We build machinery to order, about sixty of this kind a year, each for a single steel fabricator. These customers make welded H-beams, and today they prop the web plate on edge on the flange by hand before tacking. I want an upright H-beam assembly machine: it centres a flange plate, centres the web standing on it, presses the two together with 40 kN and feeds them through while a man tacks by hand at up to 300 A. Then the T is turned over for the second flange. Webs are 200 to 1,800 mm high and 6 to 32 thick, flanges 150 to 800 wide and 6 to 40 thick, beams 3 to 15 m long and up to 5 t. Some taper, so the tail must lift 300 mm at either end of the line. The web should sit within 1.5 mm of the flange's centre. Feed up to 5 m/min, both ways.

It stands indoors among scale and spatter, bolted to a flat floor with no pit, within 20 m by 2.8 m and 5.6 m high. The floor beyond both ends stays free for long beams. The work should run no higher than 750 mm. Supply is 380 V three-phase, 8 kW. Keep it under 8 t, in sections no longer than 6 m, so one lorry takes it. I want 10,000 hours between overhauls, and an emergency stop on each side. The control cabinet, console and any separate power unit are somebody else's job.

Build cost has to stay under 45,000 euros without those. We're a plate and section welding shop with a machine shop attached. We can't mill or grind anything longer than 1.5 m, and sixty a year won't pay for patterns or dies.

# The design

**What the beams ask for**

The tallest beam is 1,800 + 2 x 40 = 1,880 mm, and the lowest T is about 206. The pressing tool therefore travels some 1.7 m and gives 40 kN anywhere in it. The widest flange needs 800 mm between the centring jaws, the narrowest 150. Sideways, a 5 t beam on rollers resists with about 50 kN x 0.2 = 10 kN, and one jaw may have to push it alone until the other touches.

**Closing the press force**

A C-frame would leave one side open for loading, so I try it first. With the load 765 mm from a 159 x 260 x 9.5 box column turned its strong way, the moment is 30.6 kN m, and over 2.12 m the head leans M L²/2EI = 4.7 mm sideways. That is three times the centring error allowed. With a column on each side, each carries 20 kN in tension, so I build a portal. The force runs from the top beam through the columns, housings and bed to a roller directly below the press, and never reaches the anchors.

The top beam is a welded box 272 deep. The moment at its middle is 40 kN x 1.53 m / 4 = 15.3 kN m. The two 12.7 mm side plates alone, less the service window, carry it at about 52 MPa.

A single central cylinder does the pressing; two at the sides would have to be kept level. A 90 mm bore at 6.3 MPa gives 40 kN. At full reach 1.89 m of rod stands free. A 50 mm rod buckles at π²EI/L² = 178 kN, a 40 mm one at 73 kN, which is too near for a load that can lean. The crosshead runs on eight flanged wheels against flat bars screwed to the columns. We can't mill a 2.1 m column, so the wheels sit on adjustable plates, which set their play where the gap is tightest.

The press wheel is grooved for a web's edge, and its plain rims bear on an upper flange in the second pass.

**Two centres that must agree**

Two independent cylinders would stop wherever friction let them. For the flange I use one screw with opposite threads, so both jaws always stand equally far from the centre line. An 80 mm cylinder at 8 MPa turns it through racks, pinions and gears. With 0.857 mm of rack per mm of jaw and 57 percent efficiency that is 40.2 x 0.857 x 0.57 = 19.6 kN for both jaws, or for one alone. The opening runs from 146 to 814 mm.

No screw can cross where the web stands. There, two rams each have their own screw, and chains tie both to a shaft below the pass line. The same cylinder at 6.3 MPa gives 33.6 kN in all. One pair of web wheels stands in the press plane, so the web is held where it is pushed. None of the three screws has a self-locking lead, so check valves on the cylinders hold both clamps.

**Moving and lifting the work**

Driving every roller would mean nineteen drives or a long chain line, which the cost aim won't bear. I drive only the roller under the press, where the press supplies grip: 40 kN x 0.15 = 6 kN. Rolling drag, taken as 2 percent of weight, press and clamp loads together (143 kN), is 2.9 kN. A 4 kW motor through 71:1 and a 17 to 36 chain gives 3.5 kN m, or 34 kN at the rim, so grip is the limit. At 1,440 rpm the 202.4 mm roller feeds 6.1 m/min. It is shimmed 1 mm above the others so that it takes the press load. With no pit, motor and reducer stand low in the base, below it.

The eighteen table rollers are idlers, 165 mm across with an 11.1 mm wall. A lift roller with 50 kN at its middle sees 13.6 kN m, or 70 MPa. Denting under a 150 mm flange still needs a test. The mass limit leaves room for that wall.

For tapered beams, a pair of 1 m arms swings 20 degrees about the outermost roller at each end and raises a roller 342 mm. A 110 mm cylinder at 16 MPa pushes 152 kN on a lever of 360 mm, its shortest, and gives 54.8 kN m. I rate each lift at 5,100 kg; 15 MPa would do for only 4,800, and the outfeed lift has 4,930 to carry. At full push each arm bends with 54.8 x 0.57 / 2 = 15.6 kN m, or 110 MPa, and the pins see 186 MPa. The anchor member behind the cylinder sees most: 76 kN x 0.54 m = 41 kN m, or 220 MPa with its ends taken as free. It yields at 355, the pins at about 300.

**What a welding shop can make sixty times**

The frames are stock box section and cut plate, welded, and machined only where something fits. Each table is two frames of 4,630 and 3,480 mm, for the lorry. Their side rails' 6.35 mm walls are too thin for threads, so a tapped flat bar is plug-welded under each top wall. In the bed only two 1,220 mm pads are faced after welding, and ground ways are screwed to them. The saddles come from sawn continuous-cast iron, which needs no pattern, with bronze keepers below. Rollers are tube with spigoted discs and turned stubs, and their journals are ground after welding. Wheels, racks and pinions are 42CrMo4, hardened. Covers are folded sheet. Cylinders, lead screws, reducer, chains and bearings are bought.

**Lines, assembly and service**

Six oil lines and the main cables enter at the left housing's rear wall. The press hoses climb inside the left column, and each lift has its connections on its own table. Tacking current returns through an insulated brush on the drive roller's left stub, so its direct way passes no bearing.

The base goes down first, with the gear motor, then the left housing, the bed with its clamp and drive roller, the right housing and the columns. Sleeves and rams follow. Each rack drive then comes in on its outer plate as one unit, and is dowelled. Crosshead, top beam and cylinder close the portal; tables and hoses come last. For service a rack drive comes off the same way, once its hoses and leads are undone and the cover, chain, gears and screw bearings in front of it are off. Shims under the reducer pull out to tighten the feed chain.

**Verdicts**

- Size: met, 18.14 x 2.50 x 5.05 m, with nothing beyond either end. Longest section 4.63 m, met. Work height 645 mm, 646 at the drive roller, met.
- Mass: met on an estimate of 6,050 kg, without power unit and cabinet. A tenth more would still meet 8 t, and leave 1,345 kg for the movable lifts, the web guides and the infeed rollers' drive.
- Press force: met at 40 kN over the whole stroke. The tallest beam clears the raised wheel by only 20 mm.
- Thin webs: a 6 mm web 1,800 high, pinned at both edges, buckles at roughly 21 kN over 1.8 m of its length. At 40 kN it would fold beside the tacker, so the controller limits the pressure by the web height and thickness that the operator enters. It allows seven tenths of the buckling load, here 15 kN with the crosshead's weight counted in, and no more than that until both are entered. Grip falls with it, and 40 kN is missed on these webs: guide wheels at about half their height must stiffen them. A wrong entry can still fold a web, so position sensors on the press and the web clamp must check both figures first.
- Plate range: met in the first pass, with jaws 146 to 814 and web wheels 4 to 324 mm apart. In the second, missed at one corner: on beams under about 360 mm high the upper flange passes between the web heads and may be only 309 mm wider than the web is thick. H 300 x 300 goes through. Does the buyer make such beams with wider flanges?
- Centring within 1.5 mm: to be tested, after the wheels are set on a gauge.
- Feed: speed met at 6.1 m/min, both ways, since the inverter reverses the motor; grip to be tested at 40 kN. On the thinnest tall webs it is missed: pressed with only 15 kN, a 5 t beam gets 15 x 0.15 = 2.3 kN of grip against 2 percent of 118 kN, or 2.4 kN, of drag. Until the press is down there is little grip either, so feeding in is missed, and plates are barred or craned up to the drive roller. Barring can crush hands: a small gear motor must drive the inner infeed rollers, in step with the drive roller and at some cost. Its size, chains and guards are still to be worked out, and whether it can also help those thin webs through.
- Tail lift: 342 mm, met for beams over about 8 m. Shorter ones don't reach from the press to a lift: missed, and packed up by hand. That can crush hands too: each table needs a second, movable lift, still to be worked out. With the end of an evenly heavy 15 m beam on the drive roller, the infeed lift carries 5 x 7.5/7.98 = 4.70 t. The outfeed lift stands nearer and carries 5 x 7.5/7.61 = 4.93 t. Both loads are within the rating of 5.1 t. With a taper's heavier end on a lift, the load must be worked out first. Let go at the press, a beam may tip over a raised lift. The controller therefore raises a lift only while the press is under pressure, keeps the press down until both lifts are down, and feeds only away from a raised lift. That isn't enough yet. At the bottom of its stroke the press has pressure with no beam under it, so a plate sensor at the drive roller must release the lifts too. Fed too far, a beam's end drops off the raised lift, by up to 342 mm, so a sensor at each lift must stop the feed first. These sensors are still to be worked out.
- Supply: met. Feed motor and pump are rated at 4 kW each at the shaft. At 85 percent efficiency the pump's motor draws 4.7 kW, and the roller slips before the feed uses 2 kW. That makes 6.7 of 8 kW, which leaves room for the infeed rollers' small motor.
- Overhaul: the press wheel's bearings reach about 15,000 h even with full press force and 7 kN of side load all the time: (61/29)^(10/3) million turns at 12.6 rpm. Bushes and bronze nuts are to be tested.
- Scale and spatter: not shown. Lead screws, racks and chains are covered, but the bed's ways lie open, so the saddles need wipers.
- Tacking current: met at 300 A by the brush's rating, and the socket takes 400 A. How much strays through the bearings of the wheels and rollers must be measured.
- Emergency stops: met. One sits on each housing's rear wall, 1,000 mm above the floor. The front relies on the console.
- Cost: not costed. Stock sections, idle rollers, sawn saddles and bought drives serve it.

**Open points**

The model that follows has neither the infeed rollers' drive nor the movable lifts, nor the sensors that guard the lifts and check the entries, nor the web guides and saddle wipers.

- Before release: roller drive, movable lifts, lift and entry sensors, web guides, wipers, stray current, the buyer's answer, cost.

design.py (build123d, millimetres) builds the pieces and their assembly, and ends with product, the parts list, where each made piece names the folder of its shop programs. Its other words: bodies: what moves as one, the first standing still; joins: how the copies of a body hold; joints: a tree, each at 0 in the pose drawn; loops: pins that close a linkage; couples: gears, screws, belts and cables; springs: their two ends; cables: drawn only; order: each copy with the way it comes from, and how far; show: about six seconds of the product at work; stands: false if it is held, hung or bolted down; mounted: what a wall, door or bench holds; carries: the load of its use; yearly: how many are made in a year; spec: the ratings, loads, sizes and flows of such a product; drives: what moves each axis; tools: tool points with their payload; unit: two parts of one bought reducer or screw; tolerances: datums, sizes and fits that matter, by piece. Part 1 of 5:

FILE: design.py
"""Vertical H-beam assembly machine: a portal with press, two centring clamps and a feed roller, between two roller tables.

x runs across the line, y along it, z up. The origin lies on the floor between the two housings.
"""

import math

from build123d import *


# ================================================================ sizes

# Plate as the shop stocks it
P2, P3, P6, P10, P13, P16, P19, P25, P32, P38, P51 = 1.9, 3.04, 6.35, 9.53, 12.7, 15.88, 19.05, 25.4, 31.75, 38.1, 50.8
PITCH = {4: 0.7, 6: 1, 8: 1.25, 10: 1.5, 12: 1.75, 16: 2, 20: 2.5}  # ISO coarse threads
CLEAR = {4: 4.5, 6: 6.6, 8: 9, 10: 11, 12: 13.5, 16: 17.5, 20: 22}  # ISO 273 clearance holes
COUNTERBORE = {12: 20, 16: 26, 20: 33}  # DIN 974, for cap screws
SUNK = 2.25  # countersink for ISO 10642, in screw diameters
PRESS, BUSH_PRESS = 0.02, 0.08  # interference of a bearing ring or dowel, and the oversize with which a wrapped bush is sold
SLIP, RUN, CUT_ROOM = 0.03, 0.08, 2  # play of a slip fit, of a running fit, and of a round piece in a torch-cut hole
BOX_CORNER = 3  # inside corner radius of box section
RELIEF = (2.5, 0.4)  # width and depth of the groove in which a grinding wheel runs out

# The line
PASS_Z = 645  # the table rollers' tops; the drive roller stands 1 higher, and the bed lower
PRESS_Y = 185  # plane of the portal and the drive roller

# Bearings and bushes: bore, outside, width
BALL_6211, BALL_6206, BALL_3204, SPHERICAL_22216 = (55, 100, 21), (30, 62, 16), (20, 47, 20.6), (80, 140, 33)
TAPER_30207, TAPER_30208 = (35, 72, 18.25), (40, 80, 19.75)
PIVOT_BUSH, RACK_BUSH, RAM_BUSH, STEADY_BUSH = (110, 115, 30), (50, 55, 30), (110, 115, 60), (35, 39, 20)  # ISO 3547, in H7 seats
# Piloted bearing unit UCFC211: diameters, and heights from the face that it is bolted to
UNIT_FLANGE, UNIT_HUB, UNIT_PILOT, UNIT_RING, UNIT_BOLTS, UNIT_HOLE = (185, 15), (116, 31), (125, 12), (69, -9.2, 46.4), 150, 19
GRUB_D, GRUB_AT, GRUB_TURNS = 10, 36.4, (-60, 60)
# DIN 6885 keys: width, height, length, depth in the shaft
SMALL_KEY, SHAFT_KEY, DRIVE_KEY, REDUCER_KEY = (10, 8, 56, 5), (14, 9, 70, 5.5), (25, 14, 70, 9), (18, 11, 70, 7)
BOTH_SIDES = (0, 180)  # every hub but the reducer's has two keys, since one jaw alone can stall a clamp
DOWEL = (16, 40)  # ISO 8734
DOWEL_HOLE = DOWEL[0] - PRESS

# Roller tables; stations count from a section's outer end
TABLE_W, RAIL_W, RAIL_H, RAIL_WALL = 1336, 82.55, 133.35, 6.35
OUTER_END, OUTER_L, INNER_END, INNER_L = 9070, 4630, 4160, 3480
LEG_D, WINDOW_W, WINDOW_H, WINDOW_R, ANCHOR_HOLE = 127, 100, 88, 10, 18
OUTER_LEGS = (LEG_D / 2, 1305, 2392, 3479, OUTER_L - LEG_D / 2)
INNER_LEGS = (LEG_D / 2, 1225, INNER_L - 1225, INNER_L - LEG_D / 2)
OUTER_ROLLERS, INNER_ROLLERS = (275, 2280, 3360, 4440), (220, 1250, 2280, 3310)
ROLLER_D, ROLLER_WALL, ROLLER_FACE = 165.1, 11.112, 1050
ROLLER_RIM, DISC_UNDER, DISC_PLAY = (10, 4), 1, 0.3  # an end disc's rim with its weld bevel, how far it stays under the tread's diameter, and its play in the tube
STUB_D, STUB_FROM, STUB_SPIGOT, STUB_TAIL_D, STUB_TAIL_TO = 60.325, 490, 54, 45, 785
NUT_BAR, NUT_BAR_FROM, PLUG_WELD, PLUG_WELDS = (31.75, 15.875), 65, 20, 100
BLOCK_X, BLOCK_H, BLOCK_R, BLOCK_L, BLOCK_FOOT, BLOCK_BOLTS, BLOCK_BORE = 600, 65, 62, 224, 25, 176, 45
AXLE_Z = PASS_Z - ROLLER_D / 2
TABLE_Z = AXLE_Z - BLOCK_H
RAIL_X = (TABLE_W - RAIL_W) / 2
LEG_H = TABLE_Z - RAIL_H - P10

# Tail lifts; places count from the pivot, toward the portal and up
ARM_X, ARM_L, ARM_R, ARM_BORE, ARM_END_PLAY, LIFT_ANGLE = 530, 1000, 82, 26, 1, 20
PIVOT_Y = OUTER_END - OUTER_ROLLERS[0]
CROSS_DROP = ARM_R + P6 - BLOCK_H  # the inner cross members lie low enough for the arms to rest on them
TRUNNION_D, TRUNNION_BORE, TRUNNION_BEVEL, PIVOT_L, PIVOT_DOWELS = 120, 101.6, 6, 290, 250
TIE_AT, TIE_SIDE, TIE_WALL = 430, RAIL_H, 15.875  # the anchor member is of the same tube
TIE_PLATE, TIE_SCREWS, ARM_THREAD, ARM_DOWEL = (280, 150), (230, 100), 19, 22
LIFT_EYE, LIFT_FOOT, LUG_R, LUG_X, LUG_LEG = (560, 20), (925, -265), 50, 32, 20
LIFT_BORE, LIFT_ROD, LIFT_TUBE, LIFT_STROKE, LIFT_CLOSED = 110, 63, 130, 165, 461
LIFT_PIN, LIFT_EYE_D, LIFT_EYE_W, LIFT_PORTS = 50, 100, 60, (95, 330)
PIN_HEAD, PIN_L, PIN_SCREW_AT, PIN_PLAY = (92, 8), 118, 37, 0.2
HOSE_PLATE, HOSE_PLATE_X, UNION_PITCH, UNION_DOWN, REST_PAD_AT = (180, 60), 330, 60, 8, (555, -12)
SWITCH_LUG, SWITCH_LUG_DOWN, SWITCH_GAP = 50, 20, 4

# Base
BASE_L, BASE_W, BEAM_W, BEAM_H, BEAM_WALL = 2060, 870, 76.2, 203.2, 12.7
SOLE_X, SOLE_W, PAD, SOLE_HOLE, BASE_CROSS_X = (610, 1100), 940, 90, 26, 685
MOTOR_PLATE_X, REDUCER_SHIMS, REDUCER_SHIM_W = (220, 500), 3, (25, 45)  # a shim's width inside and outside its bolts
BASE_Z = P13 + P19 + BEAM_H
BEAM_Y = (BASE_W - BEAM_W) / 2

# Housings and covers
HOUSING_X, HOUSING_OUT, HOUSING_W, HOUSING_TOP = 675, 1035, 915, 1110
FOOT_X, FOOT_BOLTS_X, FOOT_HOLE = (615, 1100), (640, 770, 930), 15.5
FLOOR_Z, CEILING_Z, ROOM_W = BASE_Z + P19, HOUSING_TOP - P19, HOUSING_W - 2 * P16
STRIP_W, STRIP_T, PLATE_GAP = 63.5, 25.4, 2
SIDE_SCREWS_Y, SIDE_SCREWS_Z, TOP_SCREWS, PLATE_DOWELS_Z = 400, (320, 555, 790, 1025), (140, 1055), 670
BED_BOLTS = [(-330, 410), (-330, 540), (-110, 410), (130, 575), (340, 490), (340, 575)]
BED_DOWELS = [(-330, 665), (330, 665)]
DUCTS, DUCT_D, MOTOR_DUCT, PLATE_DUCT, SHAFT_HOLE = [(-408, 490), (408, 490)], 44, (250, 300), (250, 590), 80
HAND_HOLES = {220: (255, 880), 160: (285, 375)}  # in the outer plates, to reach hose ends, plugs and grub screws
COVER_OUT, COVER_W, COVER_Z, COVER_BEND = 1250, 845, (270, 1088), 2
COVER_LUG, COVER_LUG_Y, COVER_SCREW_AT = (25.4, 12.7, 120), 330, 105
PORTS_X, UNION_Z, SOCKET_Z, EARTH_AT, STOP_AT, STOP_SCREWS = (745, 815), (620, 790, 960), 330, (815, 285), (930, 1000), (40, 54)
RETURN_X, BRUSH, BRUSH_BOX, BRUSH_FOOT, BRUSH_SCREWS = 900, (25, 40, 50), (40, 52), (12, 100, 44), 76  # the welding return
UNION_THREAD, SOCKET_THREAD, SWITCH_THREAD, SWITCH_L, SWITCH_NUT, SWITCH_HOLE, LEAD_HOLE = 22, 25, 18, 65, (24, 4), 24, 14

# Bed and flange clamp
BED_W, BED_Z, BED_BEAM_H, BED_END_Z = 904, 610, 241.3, (365, 710)
BED_X = HOUSING_X - P19
CLAMP_Y, WAY_Z, WAY_W, WAY_T, WAY_L, WAY_GAP, WAY_SCREWS = -200, 620, 139.5, 25, 1250, 70, (290, 5)
DECK_GAP, DECK_RIB_H, DECK_RIB_Y, WAY_SCREW_Y, BRIDGE_W = 120, 130, -55, 120, 30
WAY_PAD, WAY_SCREW_SEAT, SLIDE_PLAY = (1220, 95, 7.5), 13, 0.15
SADDLE_X, SADDLE_W, SADDLE_T, KEEPER_W, SADDLE_SEAT = (180, 340), 210, 19, 114.3, 13
OIL_WAY, OIL_GROOVE, WAY_OIL_AT, NUT_OIL_X = 6, (50, 9, 1), (322, 70), 300
NUT_X, NUT_L, NUT_SIDE, NUT_SCREWS, NUT_THREAD, NUT_DOWEL, NUT_HOLE = 260, 100, 80, (66, 40), 18, (20, 14), 120
JAW_X, JAW_T, JAW_W, JAW_H, JAW_SCREWS, JAW_SEAT = 302, 63.5, 203.2, 127, 130, 20
FLANGE_WHEEL_X, FLANGE_WHEEL_PITCH, FLANGE_WHEEL_D, FLANGE_WHEEL_H = 220, 100, 90, 118
SHIM, SCREW_SHIM, TRACK_SHIM = (30, 42, 2.5), (35, 45, 2.5), (20, 28, 2)  # DIN 988
WHEEL_LIFT, WHEEL_HOLE, WHEEL_PIN_D, PIN_SOCKET, POST_D, POST_COLLAR, POST_TOP = 1, 52, 38, 16, 76, (88, 895), 975
FLANGE_RANGE = (-102, 232)  # plates 146 to 814 wide
SCREW_D, SCREW_LEAD, SCREW_CORE, SCREW_THREAD_X = 50, 60, 39, (100, 560)  # Tr50x60 P10
STEADY, STEADY_SCREWS = (112, 25), 94
SPIRAL, SPIRAL_WALL, SPIRAL_SEAT = (56, 76), 1.5, 3  # a spiral cover's small bore and large outside
DECK_Z = WAY_Z - WAY_T
STRIP_Z = DECK_Z - WAY_PAD[2] - P19
SCREW_Z = DECK_Z - SLIDE_PLAY - P13 - NUT_SIDE / 2
JAW_Z = WAY_Z + SADDLE_T

# Web clamp
RAM_Z, SLEEVE_X, SLEEVE_D, SLEEVE_WALL = 910, (400, 1031), 133.35, 9.525
SLEEVE_TAIL_D, SLEEVE_FLANGE_D, SLEEVE_SCREWS, SLEEVE_RIB = 130, 205, 172, 30
SLEEVE_VENT, SLEEVE_VENT_X = 16, 900
RAM_BUSH_X, WIPER, GUIDE_SCREW_X, GUIDE_SCREW_L, GUIDE_DOG, GUIDE_BOSS = (560, 770), (110, 120, 7), 730, 30, 15, (38.1, 15.875)
RAM_X, RAM_BORE, RAM_SLOT_W, RAM_SLOT_DEEP = (294, 885), 63.5, GUIDE_DOG + 0.1, 7
RAM_NUT, RAM_NUT_FLANGE, RAM_NUT_SCREWS = (72, 70), (106, 15), 90
# The upper flange of a beam under 360 high passes between the heads, and may be 309 wider than the web
HEAD_T, HEAD_W, HEAD_Z, HEAD_SCREWS, HEAD_SEAT = 82.55, 114.3, (815, 962), 86, 40
HEAD_X, BAR_R = RAM_X[0] - P2, 32
WEB_WHEEL_X, WEB_WHEELS_Y, WEB_WHEEL_D, WEB_WHEEL_H = 105, (-35, PRESS_Y), 100, 36
WEB_PIN_HEAD, WEB_PIN_SEAT, WEB_PIN_THREAD = (41, 6), 24, 28
WEB_RANGE = (-53, 107)  # wheels 4 to 324 apart; the head then stands at the sleeve
RAM_SLOT_X = (GUIDE_SCREW_X - WEB_RANGE[1] - RAM_SLOT_W, GUIDE_SCREW_X - WEB_RANGE[0] + RAM_SLOT_W / 2)  # its end stops the ram before the wheels meet
CARTRIDGE_X, CARTRIDGE_FLANGE, CARTRIDGE_D, CARTRIDGE_SCREWS, CARTRIDGE_SEAT = (1020, 1090), (188, 20), 104, 165, 2
WEB_SCREW_FROM, SCREW_TAIL, LOCK_NUT, NIPPLE_X = 755, 32, (35, 52, 11), 1063
LOCK_THREAD_X = (CARTRIDGE_X[1] - CARTRIDGE_SEAT - 3, CARTRIDGE_X[1] + 12)

# Rack drives, gears and chains in the housings
RACK_MODULE, PINION_TEETH, PINION_W, NECK_W, BACKLASH = 5, 16, 48, 80, 0.3
RACK_D, RACK_L, RACK_PITCH_LINE, RACK_GAPS, RACK_OUT = 50, 530, 15, (-9, 16), 200
RACK_REACH, RACKS_APART = 144, 176  # the cylinder lies between two racks, so that its push is balanced
RACK_X = HOUSING_OUT - P19 - RACK_REACH
RACK_UP, CYLINDER_UP = RACK_MODULE * PINION_TEETH / 2 + RACK_PITCH_LINE, 78  # above the pinion's axis
BRACKET_Y, BRACKET_L, BRACKET_UP, BRACKET_TIE_L = (-130, 49), 274, (-65, 165), 250
YOKE_Y, YOKE_L, YOKE_H, YOKE_SEATS, YOKE_RELIEF = 100, 226, 127, {16: 21, 20: 17}, 24
CLAMP_BORE, CLAMP_ROD, CLAMP_TUBE, CLAMP_STROKE, CLAMP_L, CLAMP_FLANGE, CLAMP_SCREWS = 80, 45, 95, 300, 420, (116, 18), 90
CLAMP_PIPE, CLAMP_VALVE, CLAMP_VALVE_UP, CLAMP_PORTS = 12, (50, 90, 60), 69, 50  # the valve's height, width and length, and its underside above the cylinder's axis
SHAFT_D, SHAFT_BODY, SHAFT_END, COUPLING_X, COUPLING = 50.8, 56, 1228, 595, (76.2, 150)
GEAR_MODULE, GEAR_TEETH, GEAR_X, GEAR_W, GEAR_HUB, SMALL_GEAR_HUB = 4, (88, 18), LOCK_THREAD_X[1], 40, (95, 75), (60, 60)
GEAR_DISTANCE = GEAR_MODULE * sum(GEAR_TEETH) / 2
COUNTER_Z = SCREW_Z + math.sqrt(GEAR_DISTANCE**2 - CLAMP_Y**2)
# ISO 606 chains: pitch, roller, tooth width, plate height, plate thickness, rows, teeth of both sprockets, links, width over the pins
WEB_CHAIN = (19.05, 12.07, 11.1, 16.1, 3.5, (-9.73, 9.73), (36, 16), 80, 42.2)
FEED_CHAIN = (25.4, 15.88, 15.8, 21, 6, (-15.94, 15.94), (17, 36), 48, 68)
WEB_CHAIN_X, FEED_CHAIN_X = 1168, 547
TENSIONER_AT, TENSIONER, TENSIONER_OFF, TENSIONER_POST = (-85, 821), (57.15, 45), 12, (31.75, 9.525)  # on the run that is slack in clamping

# Feed
DRIVE_D, DRIVE_BORE, DRIVE_FACE = 202.4, 165.1, 1000
DRIVE_RIM, DRIVE_PROUD = (20, 12), 1  # it is shimmed a little above the table rollers, so that it takes the press's load
DRIVE_STUB_D, DRIVE_STUB_X, DRIVE_SPIGOT, DRIVE_SEAT = 95.25, (435, 640), 87, (90, 516)
PLUMMER_X, PLUMMER_H, PLUMMER_L, PLUMMER_FOOT, PLUMMER_BOLTS, PLUMMER_BORE = 592, 95, 280, 30, 236, 40
LEDGE_W, LEDGE_H = 63.5, 50.8
REDUCER_RATIO, REDUCER_H, REDUCER_X, REDUCER_L, REDUCER_SHAFT = 71, 200, 170, 333, (65, 414)
REDUCER_FOOT, REDUCER_BOLTS, REDUCER_FOOT_AT = (230, 300, 28), (170, 250), 190
MOTOR_FLANGE, MOTOR_BOLTS, MOTOR_D, MOTOR_L, MOTOR_SHAFT, MOTOR_BOX = (250, 13), 215, 220, 332, (28, 60), (112, 164)  # IEC 112M B5
GUARD_W, GUARD_BEND, GUARD_NOTCH, GUARD_SCREWS, HOOD_TOP = 88, 3.5, 102, 90, 150
CASE_SIDE, CASE_LEAN, CASE_FLOOR, CASE_SCREWS, LID_LAP, LID_SCREWS_AT, LID_SCREW_IN, CLINCH_HOLE = 163, 15, 86, 102, 25, (50, 300), 15, 8.7
DRIVE_Z = PASS_Z + DRIVE_PROUD - DRIVE_D / 2
LEDGE_Z = DRIVE_Z - PLUMMER_H - P2 - LEDGE_H / 2

# Portal
COLUMN_X, COLUMN_W, COLUMN_D, COLUMN_WALL, PORTAL_Z, PORTAL_TOP = 686, 158.75, 260.35, 9.525, 3280, 3552
COLUMN_FOOT_X, COLUMN_FOOT_W, COLUMN_HOLE = (675, 935), 370, 64
COLUMN_BOLTS = [(720, -160), (720, 160), (820, -160), (820, 160), (895, -60), (895, 60)]
CAP_BOLTS = (70, 170)
FOOT_DOWELS = [(770, -160), (770, 160)]
GUIDE_W, GUIDE_T, GUIDE_L, GUIDE_SCREWS, LIMIT_AT = 127, 31.75, 2110, (200, 11), 925
TOP_BEAM_L, TOP_BEAM_TOP_L, DIAPHRAGM_X = 1700, 1376, 170
BARREL_D, PRESS_BORE, PRESS_ROD, PISTON_H, HEIGHT = 102, 90, 50, 50, 5050
BARREL_FLANGE, BARREL_BOLTS, ROD_THREAD = (200, 32), 160, (36, 42)
PRESS_PIPE, PRESS_VALVE, PRESS_PORTS, PISTON_NOSE, BEAM_WINDOW = 16, (40, 95, 185), (72, 50), (70, 12), (240, 140, 40)  # behind the barrel
COLLAR_D, COLLAR_H, COLLAR_SCREWS = 156, 70, 130
PRESS_RANGE = (-894, 811)  # the wheel's rims stand 196 to 1,901 above the rollers; the tallest beam is 1,880
COLUMN_MID = COLUMN_X + COLUMN_W / 2
COLUMN_L = PORTAL_Z - HOUSING_TOP - 2 * P25

# Crosshead; heights count from the underside of its web
CROSSHEAD_Z, WING_X, WING_TOP, WING_LOW, WING_KNEE, WING_HEEL = 1930, 646, 392, 65, 335, 490
SADDLE_TOP, NECK_X, HEAD_PLATE, FOOT_PLATE, RIB_X = 235, 115, (180, 152), (350, 152), 68
COUPLING_D, COUPLING_H, COUPLING_SCREWS = 150, 50, 104
CARRIER_X, CARRIER_R, CARRIER_SLOT, ROLLERS_UP = (455, 650), 25, 22, (115, 342)
CARRIER_BOLTS = [(495, 85), (495, 228.5), (495, 372), (622, 228.5)]
TRACK_D, TRACK_FLANGE, TRACK_LIP, TRACK_PLAY = 76, (90, 7), (41, 3), 0.5
ADJUSTER_X, ADJUSTER_LUG, ADJUSTER_OFF = 429, (28, 36), 13
WHEEL_D, WHEEL_W, WHEEL_DOWN, WHEEL_SEAT = 154, 108, 118, 2
WHEEL_GROOVE = [(48, 0), (36, 5), (2, 8)]  # widths and depths: steep flanks lead the web in, and a floor of 10 degrees presses it with little side load
HANGER_X, HANGER_W, HANGER_R, HANGER_SCREWS, HANGER_RIB, HANGER_RIB_Y = 57, 140, 50, (155, 48), (44, 85, 12), 36
AXLE_CAP, SPACER_D = (56, 10), 79
CONE_SLEEVE, AXLE_OIL_AT = (50.8, 41.275), 66
TRACK_X = COLUMN_X - GUIDE_T - TRACK_D / 2 - RUN

OIL_MPA, FLANGE_OIL_MPA, LIFT_OIL_MPA, MOTOR_RPM, MOTOR_TORQUE = 6.3, 8, 16, 1440, 26.5
LIFT_PAYLOAD, WORK_WEIGHT = 5100, 50000

# Standard, thread, length. Screws are class 8.8 or better and go in to torque; set screws, and the screws of wheels, racks, nuts and pins, with thread lock.
FASTENERS = {
    "Block screw": ("ISO4762", 12, 45), "Pivot screw": ("ISO4762", 16, 50), "Arm screw": ("ISO4762", 16, 35), "Pin screw": ("ISO4762", 8, 25), "Foot bolt": ("ISO4017", 12, 35),
    "Bed bolt": ("ISO4762", 16, 35), "Motor bolt": ("ISO4017", 12, 35), "Reducer bolt": ("ISO4017", 16, 50), "Plummer bolt": ("ISO4762", 20, 60),
    "Guard screw": ("ISO7380", 6, 12), "Lid screw": ("ISO7380", 6, 12), "Cover screw": ("ISO7380", 6, 12), "Way screw": ("ISO4762", 12, 35),
    "Saddle screw": ("ISO4762", 12, 60), "Jaw screw": ("ISO4762", 16, 150), "Steady screw": ("ISO4762", 8, 40), "Large unit screw": ("ISO4762", 16, 35),
    "Sleeve screw": ("ISO4762", 12, 35), "Ram nut screw": ("ISO4762", 8, 25), "Head screw": ("ISO4762", 12, 60), "Cartridge screw": ("ISO4762", 12, 35),
    "Cylinder screw": ("ISO4762", 12, 35), "Yoke screw": ("ISO4762", 20, 45), "Rack screw": ("ISO4762", 16, 40), "Plate screw": ("ISO4762", 12, 35),
    "Tensioner screw": ("ISO4762", 12, 180), "Stop box screw": ("ISO4762", 4, 8), "Earth screw": ("ISO4762", 8, 12), "Column bolt": ("ISO4017", 20, 40),
    "Beam bolt": ("ISO4017", 20, 40), "Guide rail screw": ("ISO10642", 8, 45), "Barrel bolt": ("ISO4762", 16, 50), "Collar screw": ("ISO10642", 10, 80),
    "Coupling screw": ("ISO4762", 12, 65), "Carrier bolt": ("ISO4762", 12, 110), "Adjusting screw": ("ISO4762", 12, 45), "Track screw": ("DIN7984", 20, 45),
    "Hanger screw": ("ISO4762", 12, 35), "Axle screw": ("ISO10642", 12, 30), "Brush screw": ("ISO4762", 8, 25),
    "Set screw": ("ISO4026", 8, 8), "Long set screw": ("ISO4026", 8, 16), "Large set screw": ("ISO4026", 10, 10),
}
WASHERS = {"Carrier washer": (13, 24, 2.5), "Unit washer": (17, 30, 3), "Foot washer": (13, 37, 3), "Earth washer": (8.4, 15, 0.8)}  # bore, outside, thickness

# ================================================================ sketches and features that many pieces share

BOTTOM = (Align.CENTER, Align.CENTER, Align.MIN)
TOP = (Align.CENTER, Align.CENTER, Align.MAX)
X, Y, Z = Vector(1, 0, 0), Vector(0, 1, 0), Vector(0, 0, 1)


def on(point, axis=Z, x_dir=None):
    """The place whose z axis points along 'axis'; its x axis points up unless another way is named."""
    return Plane(point, x_dir=x_dir or (X if abs(Vector(axis).Z) > 0.9 else Z), z_dir=axis).location


def grid(across, along, centre=(0, 0)):
    return [(centre[0] + i * across / 2, centre[1] + j * along / 2) for i in (-1, 1) for j in (-1, 1)]


def ring(d, count, start=45, centre=(0, 0)):
    turns = [math.radians(start + 360 * k / count) for k in range(count)]
    return [(centre[0] + d / 2 * math.cos(a), centre[1] + d / 2 * math.sin(a)) for a in turns]


def row(pitch, count):
    return [pitch * (k - (count - 1) / 2) for k in range(count)]


def patch(x0, x1, y0, y1, mode=Mode.ADD):
    """A rectangle in the open sketch."""
    with Locations(((x0 + x1) / 2, (y0 + y1) / 2)):
        Rectangle(x1 - x0, y1 - y0, mode=mode)


def holes(d, points):
    """Round holes in the open sketch."""
    with Locations(*points):
        Circle(d / 2, mode=Mode.SUBTRACT)


def drill(d, depth, places):
    """Holes in the open part, from each place down its z axis."""
    with Locations(*places):
        Cylinder(d / 2, depth, align=TOP, mode=Mode.SUBTRACT)


def tap(d, depth, places):
    """Blind threads in the open part, with the core hole two pitches deeper."""
    drill(d, depth, places)
    drill(round(d - PITCH[d], 1), depth + 2 * PITCH[d], places)


def nipple_hole(depth, places):
    """M8 x 1 for a grease nipple in the open part; its core hole leads the grease on."""
    drill(8, 8, places)
    drill(7, depth, places)
    with Locations(*[place * on((0, 0, -depth), -Z) for place in places]):
        Cone(3.5, 0, 2.1, align=BOTTOM, mode=Mode.SUBTRACT)


def grinding_relief(journal, z):
    """In the open part, where a journal begins at its shoulder."""
    width, deep = RELIEF
    revolve(outline([(journal / 2 - deep, z), (journal / 2, z), (journal / 2, z + width), (journal / 2 - deep, z + width)], Plane.XZ), Axis.Z, mode=Mode.SUBTRACT)


def countersink(d, depth, places):
    with Locations(*places):
        CounterSinkHole(CLEAR[d] / 2, SUNK * d / 2, depth, 90)


def outline(points, plane=Plane.XY):
    with BuildSketch(plane) as sketch:
        with BuildLine():
            Polyline(*points, close=True)
        make_face()
    return sketch.sketch


def half_section(outside, inside=(), edge=1):
    """Half the section of a turned piece from z = 0: steps of (diameter, up to z), with the outer corners chamfered."""
    def chain(steps):
        return [(d / 2, z) for (d, end), start in zip(steps, [0, *(z for _, z in steps)]) for z in (start, end)]

    corners = [Vector(p) for p in chain(outside) + chain(inside or [(0, outside[-1][1])])[::-1]]
    points = []
    for before, corner, after in zip(corners[-1:] + corners, corners, corners[1:] + corners[:1]):
        a, b = corner - before, after - corner
        if corner.X > 0 and a.cross(b).Z > 0 and edge:
            size = min(edge, a.length / 2, b.length / 2)
            points += [corner - a.normalized() * size, corner + b.normalized() * size]
        else:
            points.append(corner)
    return outline(points, Plane.XZ)


def box_section(w, h, wall, plane):
    with BuildSketch(plane) as sketch:
        RectangleRounded(w, h, wall + BOX_CORNER)
        RectangleRounded(w - 2 * wall, h - 2 * wall, BOX_CORNER, mode=Mode.SUBTRACT)
    return sketch.sketch


def key_seat(key, d, z):
    """The pockets for two keys in a shaft along z, toward +x and -x, with their middle at z."""
    width, _, length, deep = key
    for turn in BOTH_SIDES:
        out = X.rotate(Axis.Z, turn)
        with BuildSketch(Plane(out * (d / 2 - deep) + Z * z, x_dir=Z, z_dir=out)) as sketch:
            SlotOverall(length, width)
        extrude(sketch.sketch, 2 * deep, mode=Mode.SUBTRACT)


def key_top(key, d):
    """The floor of a hub's keyway, from the axis."""
    return d / 2 - key[3] + key[1] + 0.3


def keyway(key, d, length, turns=BOTH_SIDES):
    with Locations(*[Location((0, 0, -length), turn) for turn in turns]):
        Box(key_top(key, d), key[0], 3 * length, align=(Align.MIN, Align.CENTER, Align.MIN), mode=Mode.SUBTRACT)


def tooth_gaps(module, teeth, z):
    """The gaps of a hobbed 20 degree involute wheel that has a tooth on +x."""
    pitch, angle, gap_w = module * teeth / 2, math.radians(20), math.pi * module / 2 + BACKLASH
    base, tip, corner, deep = pitch * math.cos(angle), pitch + 1.1 * module, 0.25 * module, module

    def flank(r):
        roll = math.acos(base / r)
        return Vector(r, 0).rotate(Axis.Z, math.degrees(gap_w / (2 * pitch) - (math.tan(angle) - angle) + math.tan(roll) - roll))

    def root(degrees):
        """The fillet that the hob's rounded corner leaves."""
        lean, aside = math.radians(degrees), gap_w / 2 - deep * math.tan(angle) - corner / math.cos(angle)
        point = Vector(pitch - deep - corner * math.cos(lean), deep * math.tan(lean) + corner * math.sin(lean))
        return point.rotate(Axis.Z, math.degrees((aside - deep * math.tan(lean)) / pitch))

    fillet_points, start = [root(a) for a in (0, 20, 40, 55, 64, 70)], root(70).length
    flank_points = [root(70), *(flank(start + (tip - start) * k / 5) for k in range(1, 6))]
    with BuildSketch() as gap:
        with BuildLine():
            Spline(*fillet_points)
            Spline(*flank_points)
            Line(flank(tip), (tip + module, 0))
            mirror(about=Plane.XZ)
            Line(root(0), (root(0).X, -root(0).Y))
        make_face()
    with BuildSketch(Plane.XY.offset(z)) as gaps:
        with PolarLocations(0, teeth, 180 / teeth):
            add(gap.sketch)
    return gaps.sketch


def flat_plate(length, width, thick):
    with BuildPart() as plate:
        Box(length, width, thick, align=BOTTOM)
    return plate.part


def box_beam(w, h, wall, length):
    with BuildPart() as beam:
        extrude(box_section(w, h, wall, Plane.YZ), length / 2, both=True)
    return beam.part


def tube(d, bore, length, edge=0):
    with BuildPart() as part:
        revolve(half_section([(d, length)], [(bore, length)], edge), Axis.Z)
    return part.part


def roller_disc(d, tube_bore, bore, thick, rim):
    """A roller's end: its spigot centres it in the tube, its bore centres the stub, and its rim is bevelled for the seam."""
    (width, bevel), radius = rim, (d - DISC_UNDER) / 2
    seat = thick - width
    with BuildPart() as part:
        revolve(half_section([(tube_bore - DISC_PLAY, seat), (2 * radius, thick)], [(bore, thick)]), Axis.Z)
        revolve(outline([(radius - bevel, seat), (radius, seat), (radius, seat + bevel)], Plane.XZ), Axis.Z, mode=Mode.SUBTRACT)
    return part.part


def seat_steps(bearing, top, depth):
    """A bearing's seat in the open part, from the face at z = top: bore, relief for the inner ring, and the shaft's way through."""
    bore, outside, _ = bearing
    drill(outside, depth, [(0, 0, top)])  # H7: the outer ring stands still under its load, and can slide
    drill(outside - 12, depth + 1.5, [(0, 0, top)])
    drill(bore + 3, top, [(0, 0, top)])


def bearing_block(bearing, height, radius, length, foot, bolts, bolt, depth):
    """A round-topped block on two feet. The shaft's axis is z, and the bearing goes in from z = P51."""
    with BuildPart() as block:
        with BuildSketch():
            Circle(radius)
            patch(-radius, radius, -height, 0)
            patch(-length / 2, length / 2, -height, foot - height)
        extrude(amount=P51)
        seat_steps(bearing, P51, depth)
        drill(CLEAR[bolt], foot, [on((x, foot - height, P51 / 2), Y) for x in row(bolts, 2)])
    return block.part


# ================================================================ roller tables


def block_holes(stations, depth, y, z, in_rail):
    """In the open part, for the bearing blocks at these places along x; 'stations' maps each to whether it is a lift's pivot."""
    for x, is_pivot in stations.items():
        screw = 16 if is_pivot else 12
        drill(CLEAR[screw] if in_rail else screw, depth, [(x + dx, y, z) for dx in row(BLOCK_BOLTS, 2)])
        if in_rail:
            drill(PLUG_WELD, depth, [(x + dx, y, z) for dx in row(PLUG_WELDS, 2)])  # welded full to the nut bar, and dressed flat
        if is_pivot:
            drill(DOWEL_HOLE, depth, [(x + dx, y, z) for dx in row(PIVOT_DOWELS, 2)])


def outer_stations(way):
    return {way * (at - OUTER_L / 2): at == OUTER_ROLLERS[0] for at in OUTER_ROLLERS}


def inner_stations(way):
    return {way * (at - INNER_L / 2): False for at in INNER_ROLLERS}


def mitred_beam(length, stations=None):
    """A side of a table frame; the frame's inside lies toward +y."""
    with BuildPart() as beam:
        extrude(box_section(RAIL_W, RAIL_H, RAIL_WALL, Plane.YZ), length / 2, both=True)
        plan = [(-length / 2 - 1, -RAIL_W / 2 - 1), (length / 2 + 1, -RAIL_W / 2 - 1), (length / 2 - RAIL_W - 1, RAIL_W / 2 + 1), (RAIL_W + 1 - length / 2, RAIL_W / 2 + 1)]
        extrude(outline(plan), RAIL_H, both=True, mode=Mode.INTERSECT)
        if stations:
            block_holes(stations, 2 * RAIL_WALL, RAIL_X - BLOCK_X - P51 / 2, RAIL_H / 2, True)
    return beam.part


def make_outer_rail_right():
    return mitred_beam(OUTER_L, outer_stations(1))


def make_outer_rail_left():
    return mitred_beam(OUTER_L, outer_stations(-1))


def make_inner_rail_right():
    return mitred_beam(INNER_L, inner_stations(1))


def make_inner_rail_left():
    return mitred_beam(INNER_L, inner_stations(-1))


def nut_bar(rail_length, stations):
    """Carries the threads for the bearing blocks. Their screws draw it up under a rail's thin top wall, where it is plug-welded."""
    with BuildPart() as bar:
        Box(rail_length - 2 * NUT_BAR_FROM, *NUT_BAR, align=TOP)
        block_holes(stations, NUT_BAR[1], 0, 0, False)
    return bar.part


def make_outer_nut_bar():
    return nut_bar(OUTER_L, outer_stations(1))


def make_inner_nut_bar():
    return nut_bar(INNER_L, inner_stations(1))


def make_end_member():
    return mitred_beam(TABLE_W)


def make_cross_member():
    return box_beam(RAIL_W, RAIL_H, RAIL_WALL, TABLE_W - 2 * RAIL_W)


def make_leg():
    with BuildPart() as leg:
        extrude(box_section(RAIL_W, LEG_D, RAIL_WALL, Plane.XY), LEG_H)
        with BuildSketch(Plane.YZ):  # the window in which a spanner reaches the anchor's nut
            RectangleRounded(WINDOW_W, 2 * WINDOW_H, WINDOW_R)
        extrude(amount=RAIL_W, mode=Mode.SUBTRACT)
    return leg.part


def make_leg_plate():
    with BuildPart() as plate:
        with BuildSketch():
            RectangleRounded(RAIL_W, LEG_D, RAIL_WALL)
            holes(ANCHOR_HOLE, [(0, 0)])  # M16 anchor
        extrude(amount=P10)
    return plate.part


def make_roller_tube():
    return tube(ROLLER_D, ROLLER_D - 2 * ROLLER_WALL, ROLLER_FACE - 2 * ROLLER_RIM[0])


def make_roller_disc():
    return roller_disc(ROLLER_D, ROLLER_D - 2 * ROLLER_WALL, STUB_SPIGOT, P25, ROLLER_RIM)


def roller_stub(face, depth, thick, tail=()):
    """A roller's shaft end, for a bearing that sits 'depth' deep in a plate of 'thick' whose inner face is at x = face."""
    bore, _, width = BALL_6211
    steps = [(STUB_SPIGOT - RUN, ROLLER_FACE / 2), (STUB_D, face + depth - width), (bore + PRESS, face + thick), *tail]
    with BuildPart() as stub:
        revolve(half_section([(d, x - STUB_FROM) for d, x in steps], edge=0.5), Axis.Z)
        grinding_relief(bore + PRESS, face + depth - width - STUB_FROM)
    return stub.part


def make_roller_stub():
    return roller_stub(BLOCK_X, BLOCK_BORE, P51)


def make_long_stub():
    return roller_stub(BLOCK_X, BLOCK_BORE, P51, [(STUB_TAIL_D, STUB_TAIL_TO)])


def make_lift_stub():
    return roller_stub(ARM_X, ARM_BORE, P32)


def make_bearing_block():
    return bearing_block(BALL_6211, BLOCK_H, BLOCK_R, BLOCK_L, BLOCK_FOOT, BLOCK_BOLTS, 12, BLOCK_BORE)


# ================================================================ tail lifts


def make_pivot_block():
    """A bearing block with longer feet: two dowels take the lift cylinder's thrust."""
    with BuildPart() as block:
        add(bearing_block(BALL_6211, BLOCK_H, BLOCK_R, PIVOT_L, BLOCK_FOOT, BLOCK_BOLTS, 16, BLOCK_BORE))
        drill(DOWEL_HOLE, BLOCK_FOOT, [on((x, BLOCK_FOOT - BLOCK_H, P51 / 2), Y) for x in row(PIVOT_DOWELS, 2)])
    return block.part


def make_trunnion():
    """Welded to the pivot block, whose bearing goes in through it; the lift arm swings on it."""
    journal, length, radius = P32 + 1, BLOCK_X - ARM_X, TRUNNION_D / 2
    bevel = [(radius - TRUNNION_BEVEL, length), (radius, length - TRUNNION_BEVEL), (radius, length)]  # the groove for its seam
    with BuildPart() as trunnion:
        revolve(half_section([(PIVOT_BUSH[0] - RUN, journal), (TRUNNION_D, length)], [(TRUNNION_BORE, length)]), Axis.Z)
        revolve(outline(bevel, Plane.XZ), Axis.Z, mode=Mode.SUBTRACT)
    return trunnion.part


ARM_HOLES, ARM_DOWELS = grid(*TIE_SCREWS, (TIE_AT - ARM_L, 0)), [(TIE_AT - ARM_L + x, 0) for x in row(TIE_SCREWS[0], 2)]


def make_lift_arm():
    """The roller's axis is z, the pivot lies at -x, and the inner face is z = P32."""
    with BuildPart() as arm:
        with BuildSketch():
            with Locations((-ARM_L / 2, 0)):
                SlotCenterToCenter(ARM_L, 2 * ARM_R)
            holes(PIVOT_BUSH[1], [(-ARM_L, 0)])
        extrude(amount=P32)
        seat_steps(BALL_6211, P32, ARM_BORE + ARM_END_PLAY)
        tap(16, ARM_THREAD, [(*p, P32) for p in ARM_HOLES])
        drill(DOWEL_HOLE, ARM_DOWEL + 1, [(*p, P32) for p in ARM_DOWELS])  # the dowels take the cylinder's thrust and twist
    return arm.part


def make_tie_tube():
    return box_beam(TIE_SIDE, TIE_SIDE, TIE_WALL, 2 * (ARM_X - P19))


def make_tie_plate():
    with BuildPart() as plate:
        with BuildSketch():
            RectangleRounded(*TIE_PLATE, 10)
            holes(CLEAR[16], grid(*TIE_SCREWS))
            holes(DOWEL[0] + RUN, [(x, 0) for x in row(TIE_SCREWS[0], 2)])
            holes(30, [(0, 0)])  # vents the tube
        extrude(amount=P19)
    return plate.part


def wrapped_lug(way, face, under):
    """An eye for a lift pin, with two legs that wrap the side and the underside of a tube. That side lies at 'face' toward 'way'."""
    leg = TIE_SIDE - TIE_WALL - BOX_CORNER
    shape = [(0, -LUG_R), (face + leg, min(under - LUG_LEG, -LUG_R / 2)), (face + leg, under), (face, under), (face, under + leg), (face - LUG_LEG, under + leg), (0, LUG_R)]
    if under < 0:
        shape.insert(1, (face - LUG_LEG, under - LUG_LEG))
    with BuildPart() as lug:
        with BuildSketch():
            Circle(LUG_R)
            add(outline([(way * x, y) for x, y in shape][::way]))
            holes(LIFT_PIN, [(0, 0)])
            holes(8, [(-PIN_SCREW_AT, 0)])
        extrude(amount=P25)
    return lug.part


def make_tie_lug():
    return wrapped_lug(-1, LIFT_EYE[0] - TIE_AT - TIE_SIDE / 2, -TIE_SIDE / 2 - LIFT_EYE[1])


def make_anchor_member():
    """The thick-walled cross member on which the lift cylinder stands."""
    return box_beam(TIE_SIDE, TIE_SIDE, TIE_WALL, TABLE_W - 2 * RAIL_W)


def make_foot_lug():
    return wrapped_lug(1, OUTER_LEGS[1] - OUTER_ROLLERS[0] - TIE_SIDE / 2 - LIFT_FOOT[0], -BLOCK_H - CROSS_DROP - TIE_SIDE - LIFT_FOOT[1])


def make_lift_pin():
    """A screw through its head keeps it in the lugs, and from turning."""
    head_d, head = PIN_HEAD
    with BuildPart() as pin:
        revolve(half_section([(head_d, head), (LIFT_PIN - PIN_PLAY, head + PIN_L)]), Axis.Z)
        drill(CLEAR[8], head, [(PIN_SCREW_AT, 0, head)])
    return pin.part


def make_rest_pad():
    return flat_plate(2 * P25, 2 * P25, P6)


def make_hose_plate():
    socket, *unions = [(x, -UNION_DOWN) for x in row(UNION_PITCH, 3)]
    with BuildPart() as plate:
        with BuildSketch():
            Rectangle(*HOSE_PLATE)
            holes(SOCKET_THREAD, [socket])
            holes(UNION_THREAD, unions)
        extrude(amount=P16)
    return plate.part


def make_switch_lug():
    """Holds the switch that tells the controller that the lift is down."""
    with BuildPart() as lug:
        with BuildSketch():
            Rectangle(SWITCH_LUG, SWITCH_LUG)
            holes(SWITCH_THREAD, [(0, 0)])
        extrude(amount=P10)
    return lug.part


# ================================================================ base


def make_base_beam():
    with BuildPart() as beam:
        extrude(box_section(BEAM_W, BEAM_H, BEAM_WALL, Plane.YZ), BASE_L / 2 - P10, both=True)
        drill(12, 2 * BEAM_WALL, [(side * x, 0, BEAM_H / 2) for side in (-1, 1) for x in FOOT_BOLTS_X])
    return beam.part


def make_base_cross_beam():
    return box_beam(BEAM_W, BEAM_H, BEAM_WALL, BASE_W - 2 * BEAM_W)


def make_base_end():
    return flat_plate(BASE_W, BEAM_H, P10)


PADS = [(x, y) for x in (SOLE_X[0] + PAD / 2, SOLE_X[1] - PAD / 2) for y in row(SOLE_W - PAD, 2)]
ANCHORS = [(SOLE_X[1] - 35, y) for y in row((SOLE_W - PAD) / 3, 4)]


def make_sole_plate():
    with BuildPart() as plate:
        with BuildSketch():
            patch(*SOLE_X, -SOLE_W / 2, SOLE_W / 2)
            holes(SOLE_HOLE, ANCHORS)  # M24 anchors
        extrude(amount=P19)
    return plate.part


def make_foot_pad():
    with BuildPart() as pad:
        with BuildSketch():
            Rectangle(PAD, PAD)
            holes(SOLE_HOLE, [(PAD / 2 - 35, 0)])
        extrude(amount=P13)
    return pad.part


REDUCER_HOLES = grid(*REDUCER_BOLTS, (REDUCER_X + REDUCER_FOOT_AT, PRESS_Y))


def make_motor_plate():
    with BuildPart() as plate:
        with BuildSketch():
            patch(*MOTOR_PLATE_X, BEAM_W - BASE_W / 2, BASE_W / 2 - BEAM_W)
            holes(16, REDUCER_HOLES)
        extrude(amount=P38)
    return plate.part


def make_reducer_shim():
    """Lies across the reducer's foot, with its slots open toward -y. With the bolts eased it pulls out, which lowers the reducer and tightens the chain."""
    inside, outside = REDUCER_SHIM_W
    with BuildPart() as shim:
        with BuildSketch():
            patch(-REDUCER_FOOT[1] / 2, REDUCER_FOOT[1] / 2, -inside, outside)
            with Locations(*[(x, -inside) for x in row(REDUCER_BOLTS[1], 2)]):
                SlotCenterToCenter(2 * inside, CLEAR[16] + CUT_ROOM, 90, mode=Mode.SUBTRACT)
        extrude(amount=P2)
    return shim.part


# ================================================================ chains, whose lengths set two shaft heights


def pitch_radius(chain, teeth):
    return chain[0] / 2 / math.sin(math.pi / teeth)


def chain_distance(chain):
    """The distance between the sprockets at which the chain closes."""
    pitch, (first, second), links = chain[0], chain[6], chain[7]
    distance = links * pitch / 3
    for _ in range(30):
        lean = math.asin((pitch_radius(chain, first) - pitch_radius(chain, second)) / distance)
        distance = (links - first * (0.5 + lean / math.pi) - second * (0.5 - lean / math.pi)) * pitch / 2 / math.cos(lean)
    return distance


CROSS_Z = RAM_Z - chain_distance(WEB_CHAIN)
REDUCER_Z = DRIVE_Z - chain_distance(FEED_CHAIN)

# ================================================================ housings; upright plates are drawn in the machine's x or y, and z

FOOT_BOLTS = [(x, y) for x in FOOT_BOLTS_X for y in (-BEAM_Y, BEAM_Y)]
PLATE_SCREWS = [(side * SIDE_SCREWS_Y, z) for side in (-1, 1) for z in SIDE_SCREWS_Z] + [(side * TOP_SCREWS[0], TOP_SCREWS[1]) for side in (-1, 1)]
PLATE_DOWELS, RETURN_DUCT = [(y, PLATE_DOWELS_Z) for y in row(2 * SIDE_SCREWS_Y, 2)], (PRESS_Y, SOCKET_Z)
OPEN_SWITCH = (YOKE_Y + P38 / 2, CYLINDER_UP + 37)  # beside the yoke when the clamp is open


def unit_holes(z):
    """In the open sketch: the bored register of a bearing unit, which sets its shaft's mesh, and the threads round it."""
    holes(UNIT_PILOT[0], [(0, z)])
    holes(16, ring(UNIT_BOLTS, 4, centre=(0, z)))


def make_housing_foot():
    with BuildPart() as plate:
        with BuildSketch():
            patch(*FOOT_X, -HOUSING_W / 2, HOUSING_W / 2)
            holes(FOOT_HOLE, FOOT_BOLTS)  # wide, so that the housing can be pushed against the bed
        extrude(amount=P19)
    return plate.part


def inner_wall(side, pinion_z, shafts, ducts):
    notch = sorted((0, -side * (SLEEVE_TAIL_D / 2 + GUIDE_BOSS[1] + CUT_ROOM)))  # lets the sleeve's guide boss through
    with BuildPart() as wall:
        with BuildSketch():
            patch(-ROOM_W / 2, ROOM_W / 2, FLOOR_Z, CEILING_Z)
            holes(SLEEVE_TAIL_D + CUT_ROOM, [(0, RAM_Z)])
            patch(*notch, *(RAM_Z + z for z in row(GUIDE_BOSS[0] + 2 * CUT_ROOM, 2)), Mode.SUBTRACT)
            holes(CLEAR[12], ring(SLEEVE_SCREWS, 4, centre=(0, RAM_Z)))
            holes(CLEAR[16], BED_BOLTS)
            holes(DOWEL_HOLE, BED_DOWELS)
            for d, centre in shafts:
                holes(d, [centre])
            holes(DUCT_D, ducts)
            unit_holes(pinion_z)
        extrude(amount=P19)
    return wall.part


def make_inner_wall_left():
    return inner_wall(-1, CROSS_Z, [], [*DUCTS, MOTOR_DUCT, RETURN_DUCT])


def make_inner_wall_right():
    """The flange screw draws out through it with both nuts on."""
    return inner_wall(1, COUNTER_Z, [(SHAFT_HOLE, (0, CROSS_Z)), (NUT_HOLE, (CLAMP_Y, SCREW_Z))], DUCTS)


def make_front_wall():
    with BuildPart() as wall:
        with BuildSketch():
            patch(HOUSING_X, HOUSING_OUT, FLOOR_Z, CEILING_Z)
        extrude(amount=P16)
    return wall.part


def rear_wall(with_ports):
    """The outer face is z = P16 on the wall with the ports, and z = 0 on the other."""
    with BuildPart() as wall:
        with BuildSketch():
            patch(HOUSING_X, HOUSING_OUT, FLOOR_Z, CEILING_Z)
            holes(LEAD_HOLE, [STOP_AT])
            if with_ports:
                holes(UNION_THREAD, [(x, z) for x in PORTS_X for z in UNION_Z])
                holes(SOCKET_THREAD, [(x, SOCKET_Z) for x in (*PORTS_X, RETURN_X)])
                holes(8, [EARTH_AT])
        extrude(amount=P16)
        tap(4, 8, [on((*p, P16), Z) if with_ports else on((*p, 0), -Z) for p in grid(*STOP_SCREWS, STOP_AT)])
    return wall.part


def make_rear_wall_left():
    return rear_wall(True)


def make_rear_wall_right():
    return rear_wall(False)


def make_housing_top():
    with BuildPart() as plate:
        with BuildSketch():
            patch(HOUSING_X, HOUSING_OUT, -HOUSING_W / 2, HOUSING_W / 2)
            holes(CLEAR[20], [(x, PRESS_Y + y) for x, y in COLUMN_BOLTS])
            holes(DOWEL_HOLE, [(x, PRESS_Y + y) for x, y in FOOT_DOWELS])
            holes(COLUMN_HOLE, [(COLUMN_MID, PRESS_Y)])
        extrude(amount=P19)
    return plate.part


def screw_strip(length, across, screws, dowels=()):
    with BuildPart() as strip:
        Box(length, STRIP_W, STRIP_T)
        drill(12, STRIP_T, [(x, across, STRIP_T / 2) for x in screws])
        for x in dowels:
            drill(DOWEL_HOLE, STRIP_T, [(x, across, STRIP_T / 2)])
    return strip.part


def make_side_strip():
    middle = (FLOOR_Z + CEILING_Z) / 2
    return screw_strip(CEILING_Z - FLOOR_Z, SIDE_SCREWS_Y - (ROOM_W - STRIP_W) / 2, [z - middle for z in SIDE_SCREWS_Z], [PLATE_DOWELS_Z - middle])


def make_top_strip():
    return screw_strip(ROOM_W - 2 * STRIP_W, TOP_SCREWS[1] - CEILING_Z + STRIP_W / 2, row(2 * TOP_SCREWS[0], 2))

def outer_plate(pinion_z, units_z, cartridges=()):
    """It is lined up with the inner wall on a mandrel through both registers, and then dowelled."""
    with BuildPart() as plate:
        with BuildSketch():
            patch(PLATE_GAP - ROOM_W / 2, ROOM_W / 2 - PLATE_GAP, FLOOR_Z + PLATE_GAP, CEILING_Z - PLATE_GAP)
            holes(CLEAR[12], PLATE_SCREWS)
            holes(DOWEL_HOLE, PLATE_DOWELS)
            holes(SLEEVE_TAIL_D + CUT_ROOM, [(0, RAM_Z)])
            holes(12, [*ring(CARTRIDGE_SCREWS, 4, centre=(0, RAM_Z)), TENSIONER_AT])
            holes(SWITCH_THREAD, [(OPEN_SWITCH[0], pinion_z + OPEN_SWITCH[1])])
            holes(DUCT_D, [PLATE_DUCT])
            for d, (y, z) in HAND_HOLES.items():
                holes(d, [(-y, z), (y, z)])
            for z in units_z:
                unit_holes(z)
            for centre in cartridges:
                holes(RAM_BUSH[1], [centre])
                holes(12, ring(CARTRIDGE_SCREWS, 4, centre=centre))
        extrude(amount=P19)
    return plate.part


def make_outer_plate_left():
    return outer_plate(CROSS_Z, [CROSS_Z])


def make_outer_plate_right():
    return outer_plate(COUNTER_Z, [CROSS_Z, COUNTER_Z], [(CLAMP_Y, SCREW_Z)])


def make_cover_lug():
    with BuildPart() as lug:
        Box(COVER_LUG[2], *COVER_LUG[:2], align=(Align.MIN, Align.CENTER, Align.CENTER))
        drill(6, COVER_LUG[1], [(COVER_SCREW_AT, 0, COVER_LUG[1] / 2)])
    return lug.part


def bent_edge(plane, edge, radius, thick, angle, leg):
    """The section of a bend that rises from the sheet's edge, with its straight leg."""
    with BuildSketch(plane) as sketch:
        with BuildLine():
            inner, outer = (CenterArc((edge, radius + thick), r, -90, angle) for r in (radius, radius + thick))
            Line(inner @ 0, outer @ 0)
            Polyline(inner @ 1, *([inner @ 1 + (inner % 1) * leg, outer @ 1 + (outer % 1) * leg] if leg else []), outer @ 1)
        make_face()
    return sketch.sketch


COVER_FLAT = (COVER_W / 2 - COVER_BEND - P2, (COVER_Z[1] - COVER_Z[0]) / 2 - COVER_BEND - P2)  # half sizes between the bends
COVER_DEPTH = COVER_OUT - HOUSING_OUT
COVER_LAPS = (COVER_BEND + P2, COVER_BEND - 0.7)  # top and bottom lap over the sides, which closes the corners


def make_cover():
    """An open tray. Its outer face lies on z = 0, and y is up."""
    (half_w, half_h), rim = COVER_FLAT, COVER_BEND + P2
    with BuildPart() as cover:
        Box(2 * half_w, 2 * half_h, P2, align=BOTTOM)
        for way, edge, half, lap in ((X, half_w, half_h, COVER_LAPS[1]), (Y, half_h, half_w, COVER_LAPS[0])):
            for side in (-1, 1):
                plane = Plane((0, 0, 0), x_dir=way * side, z_dir=(way * side).cross(Z))
                extrude(bent_edge(plane, edge, COVER_BEND, P2, 90, 0), half, both=True)
                with BuildSketch(plane):
                    patch(edge + COVER_BEND, edge + rim, rim, COVER_DEPTH)
                extrude(amount=half + lap, both=True)
        drill(CLEAR[6], P2, [on((x, side * (half_h + rim), COVER_DEPTH - COVER_SCREW_AT), Y * side) for side in (-1, 1) for x in row(2 * COVER_LUG_Y, 2)])
    return cover.part


# ================================================================ bed and flange clamp

GUARD_HOLES_Y = [PRESS_Y + y for y in row(GUARD_SCREWS, 2)]


def bed_end(right):
    with BuildPart() as plate:
        with BuildSketch():
            patch(-HOUSING_W / 2, HOUSING_W / 2, *BED_END_Z)
            with Locations((0, BED_END_Z[0])):  # way for the cross shaft
                SlotCenterToCenter(2 * (CROSS_Z - BED_END_Z[0]), SHAFT_HOLE + 4, 90, mode=Mode.SUBTRACT)
            holes(16, BED_BOLTS)
            holes(DOWEL_HOLE, BED_DOWELS)
            holes(DUCT_D + 8, DUCTS)  # clear the grommets' lips
            if right:
                holes(NUT_HOLE, [(CLAMP_Y, SCREW_Z)])
            else:
                holes(8, ring(STEADY_SCREWS, 2, 0, (CLAMP_Y, SCREW_Z)))
        extrude(amount=P19)
        if right:
            tap(6, 16, [on((y, BED_END_Z[1], P19 / 2), Y) for y in GUARD_HOLES_Y])
    return plate.part


def make_bed_end_left():
    return bed_end(False)


def make_bed_end_right():
    return bed_end(True)


def make_bed_rear_beam():
    return box_beam(BEAM_W, BED_BEAM_H, RAIL_WALL, 2 * BED_X)


def make_bed_front_beam():
    with BuildPart() as beam:
        add(make_bed_rear_beam())
        drill(SWITCH_THREAD, 2 * RAIL_WALL, [(0, 0, BED_BEAM_H / 2)])
    return beam.part


def make_deck_strip():
    """y counts from the clamp's centre line."""
    with BuildPart() as strip:
        with BuildSketch():
            patch(-BED_X, BED_X, DECK_GAP / 2, BED_W / 2 - BEAM_W + CLAMP_Y)
            holes(12, [(x, WAY_SCREW_Y) for x in row(*WAY_SCREWS)])
        extrude(amount=P19)
    return strip.part


def make_way_pad():
    """Welded on a deck strip; both pads are faced in one cut in the finished bed."""
    length, width, thick = WAY_PAD
    with BuildPart() as pad:
        with BuildSketch():
            patch(-length / 2, length / 2, DECK_GAP / 2, DECK_GAP / 2 + width)
            holes(CLEAR[12], [(x, WAY_SCREW_Y) for x in row(*WAY_SCREWS)])
        extrude(amount=thick)
    return pad.part


def make_deck_bridge():
    """Welded from below between the deck's strips. It stops a flange slide; both slides meet theirs together."""
    return flat_plate(BRIDGE_W, DECK_GAP, P10)


def make_deck_rib():
    return flat_plate(2 * BED_X, DECK_RIB_H, P13)


def make_ledge():
    with BuildPart() as ledge:
        Box(PLUMMER_L, LEDGE_W, LEDGE_H)
        drill(20, LEDGE_H, [(x, PLUMMER_X + P51 / 2 - BED_X + LEDGE_W / 2, LEDGE_H / 2) for x in row(PLUMMER_BOLTS, 2)])
        tap(8, 16, [on((x, -LEDGE_W / 2, 0), -Y) for x in row(BRUSH_SCREWS, 2)])
    return ledge.part


WAY_HOLES = [(x, WAY_SCREW_Y - (WAY_GAP + WAY_W) / 2) for x in row(*WAY_SCREWS)]


def make_way():
    """Ground on both faces and on its guiding edge, toward -y. Its screws have room, so that the two ways are set on a gauge."""
    with BuildPart() as way:
        Box(WAY_L, WAY_W, WAY_T)
        with Locations(*[(*p, WAY_T / 2) for p in WAY_HOLES]):
            CounterBoreHole(CLEAR[12] / 2, COUNTERBORE[12] / 2, WAY_SCREW_SEAT)
    return way.part


def make_screw_steady():
    """Carries the flange screw's floating end, and seats a spiral cover. It is tightened with the slides run out."""
    d, thick = STEADY
    with BuildPart() as steady:
        revolve(half_section([STEADY], [(STEADY_BUSH[1], thick - SPIRAL_SEAT), (SPIRAL[1] + 1, thick)], 0.5), Axis.Z)
        drill(CLEAR[8], thick, [(*p, thick) for p in ring(STEADY_SCREWS, 2, 0)])
    return steady.part


NUT_HOLES, NUT_DOWEL_AT = grid(*NUT_SCREWS, (NUT_X, 0)), (NUT_X, NUT_DOWEL[0])
WHEEL_SPOTS = [(FLANGE_WHEEL_X, y) for y in row(FLANGE_WHEEL_PITCH, 2)]
JAW_HOLES = [(JAW_X, y) for y in row(JAW_SCREWS, 2)]
WAY_OIL = [(WAY_OIL_AT[0], y) for y in row(2 * WAY_OIL_AT[1], 2)]
SADDLE_OIL = [*WAY_OIL, (NUT_OIL_X, 0)]  # where grease goes down to each way, and to the nut


def make_saddle():
    """Slides on both ways, with its tongue between them. z = 0 is the ways' top, y = 0 the clamp's centre line."""
    with BuildPart() as saddle:
        with BuildSketch():
            patch(*SADDLE_X, -SADDLE_W / 2, SADDLE_W / 2)
        extrude(amount=SADDLE_T)
        with BuildSketch():
            patch(*SADDLE_X, SLIDE_PLAY - WAY_GAP / 2, WAY_GAP / 2 - SLIDE_PLAY)
        extrude(amount=-WAY_T - SLIDE_PLAY)
        with Locations(*[(*p, SADDLE_T) for p in NUT_HOLES]):
            CounterBoreHole(CLEAR[12] / 2, COUNTERBORE[12] / 2, SADDLE_SEAT)
        drill(DOWEL_HOLE, P51, [(*NUT_DOWEL_AT, SADDLE_T)])  # the dowel takes the nut's thrust
        drill(16, SADDLE_T, [(*p, SADDLE_T) for p in JAW_HOLES])
        drill(BALL_6206[0], PIN_SOCKET, [(*p, SADDLE_T) for p in WHEEL_SPOTS])
        for x, y in SADDLE_OIL:
            nipple_hole(SADDLE_X[1] - x + OIL_WAY, [on((SADDLE_X[1], y, SADDLE_T / 2), X)])
            drill(OIL_WAY, P51, [(x, y, SADDLE_T / 2)])
        with BuildSketch():
            with Locations(*WAY_OIL):
                SlotOverall(*OIL_GROOVE[:2], 90)
        extrude(amount=OIL_GROOVE[2], mode=Mode.SUBTRACT)
    return saddle.part


def make_keeper():
    with BuildPart() as keeper:
        with BuildSketch():
            patch(*SADDLE_X, -KEEPER_W / 2, KEEPER_W / 2)
            holes(CLEAR[12], NUT_HOLES)
            holes(DOWEL_HOLE, [NUT_DOWEL_AT])
            holes(OIL_WAY, [(NUT_OIL_X, 0)])
        extrude(amount=P13)
    return keeper.part
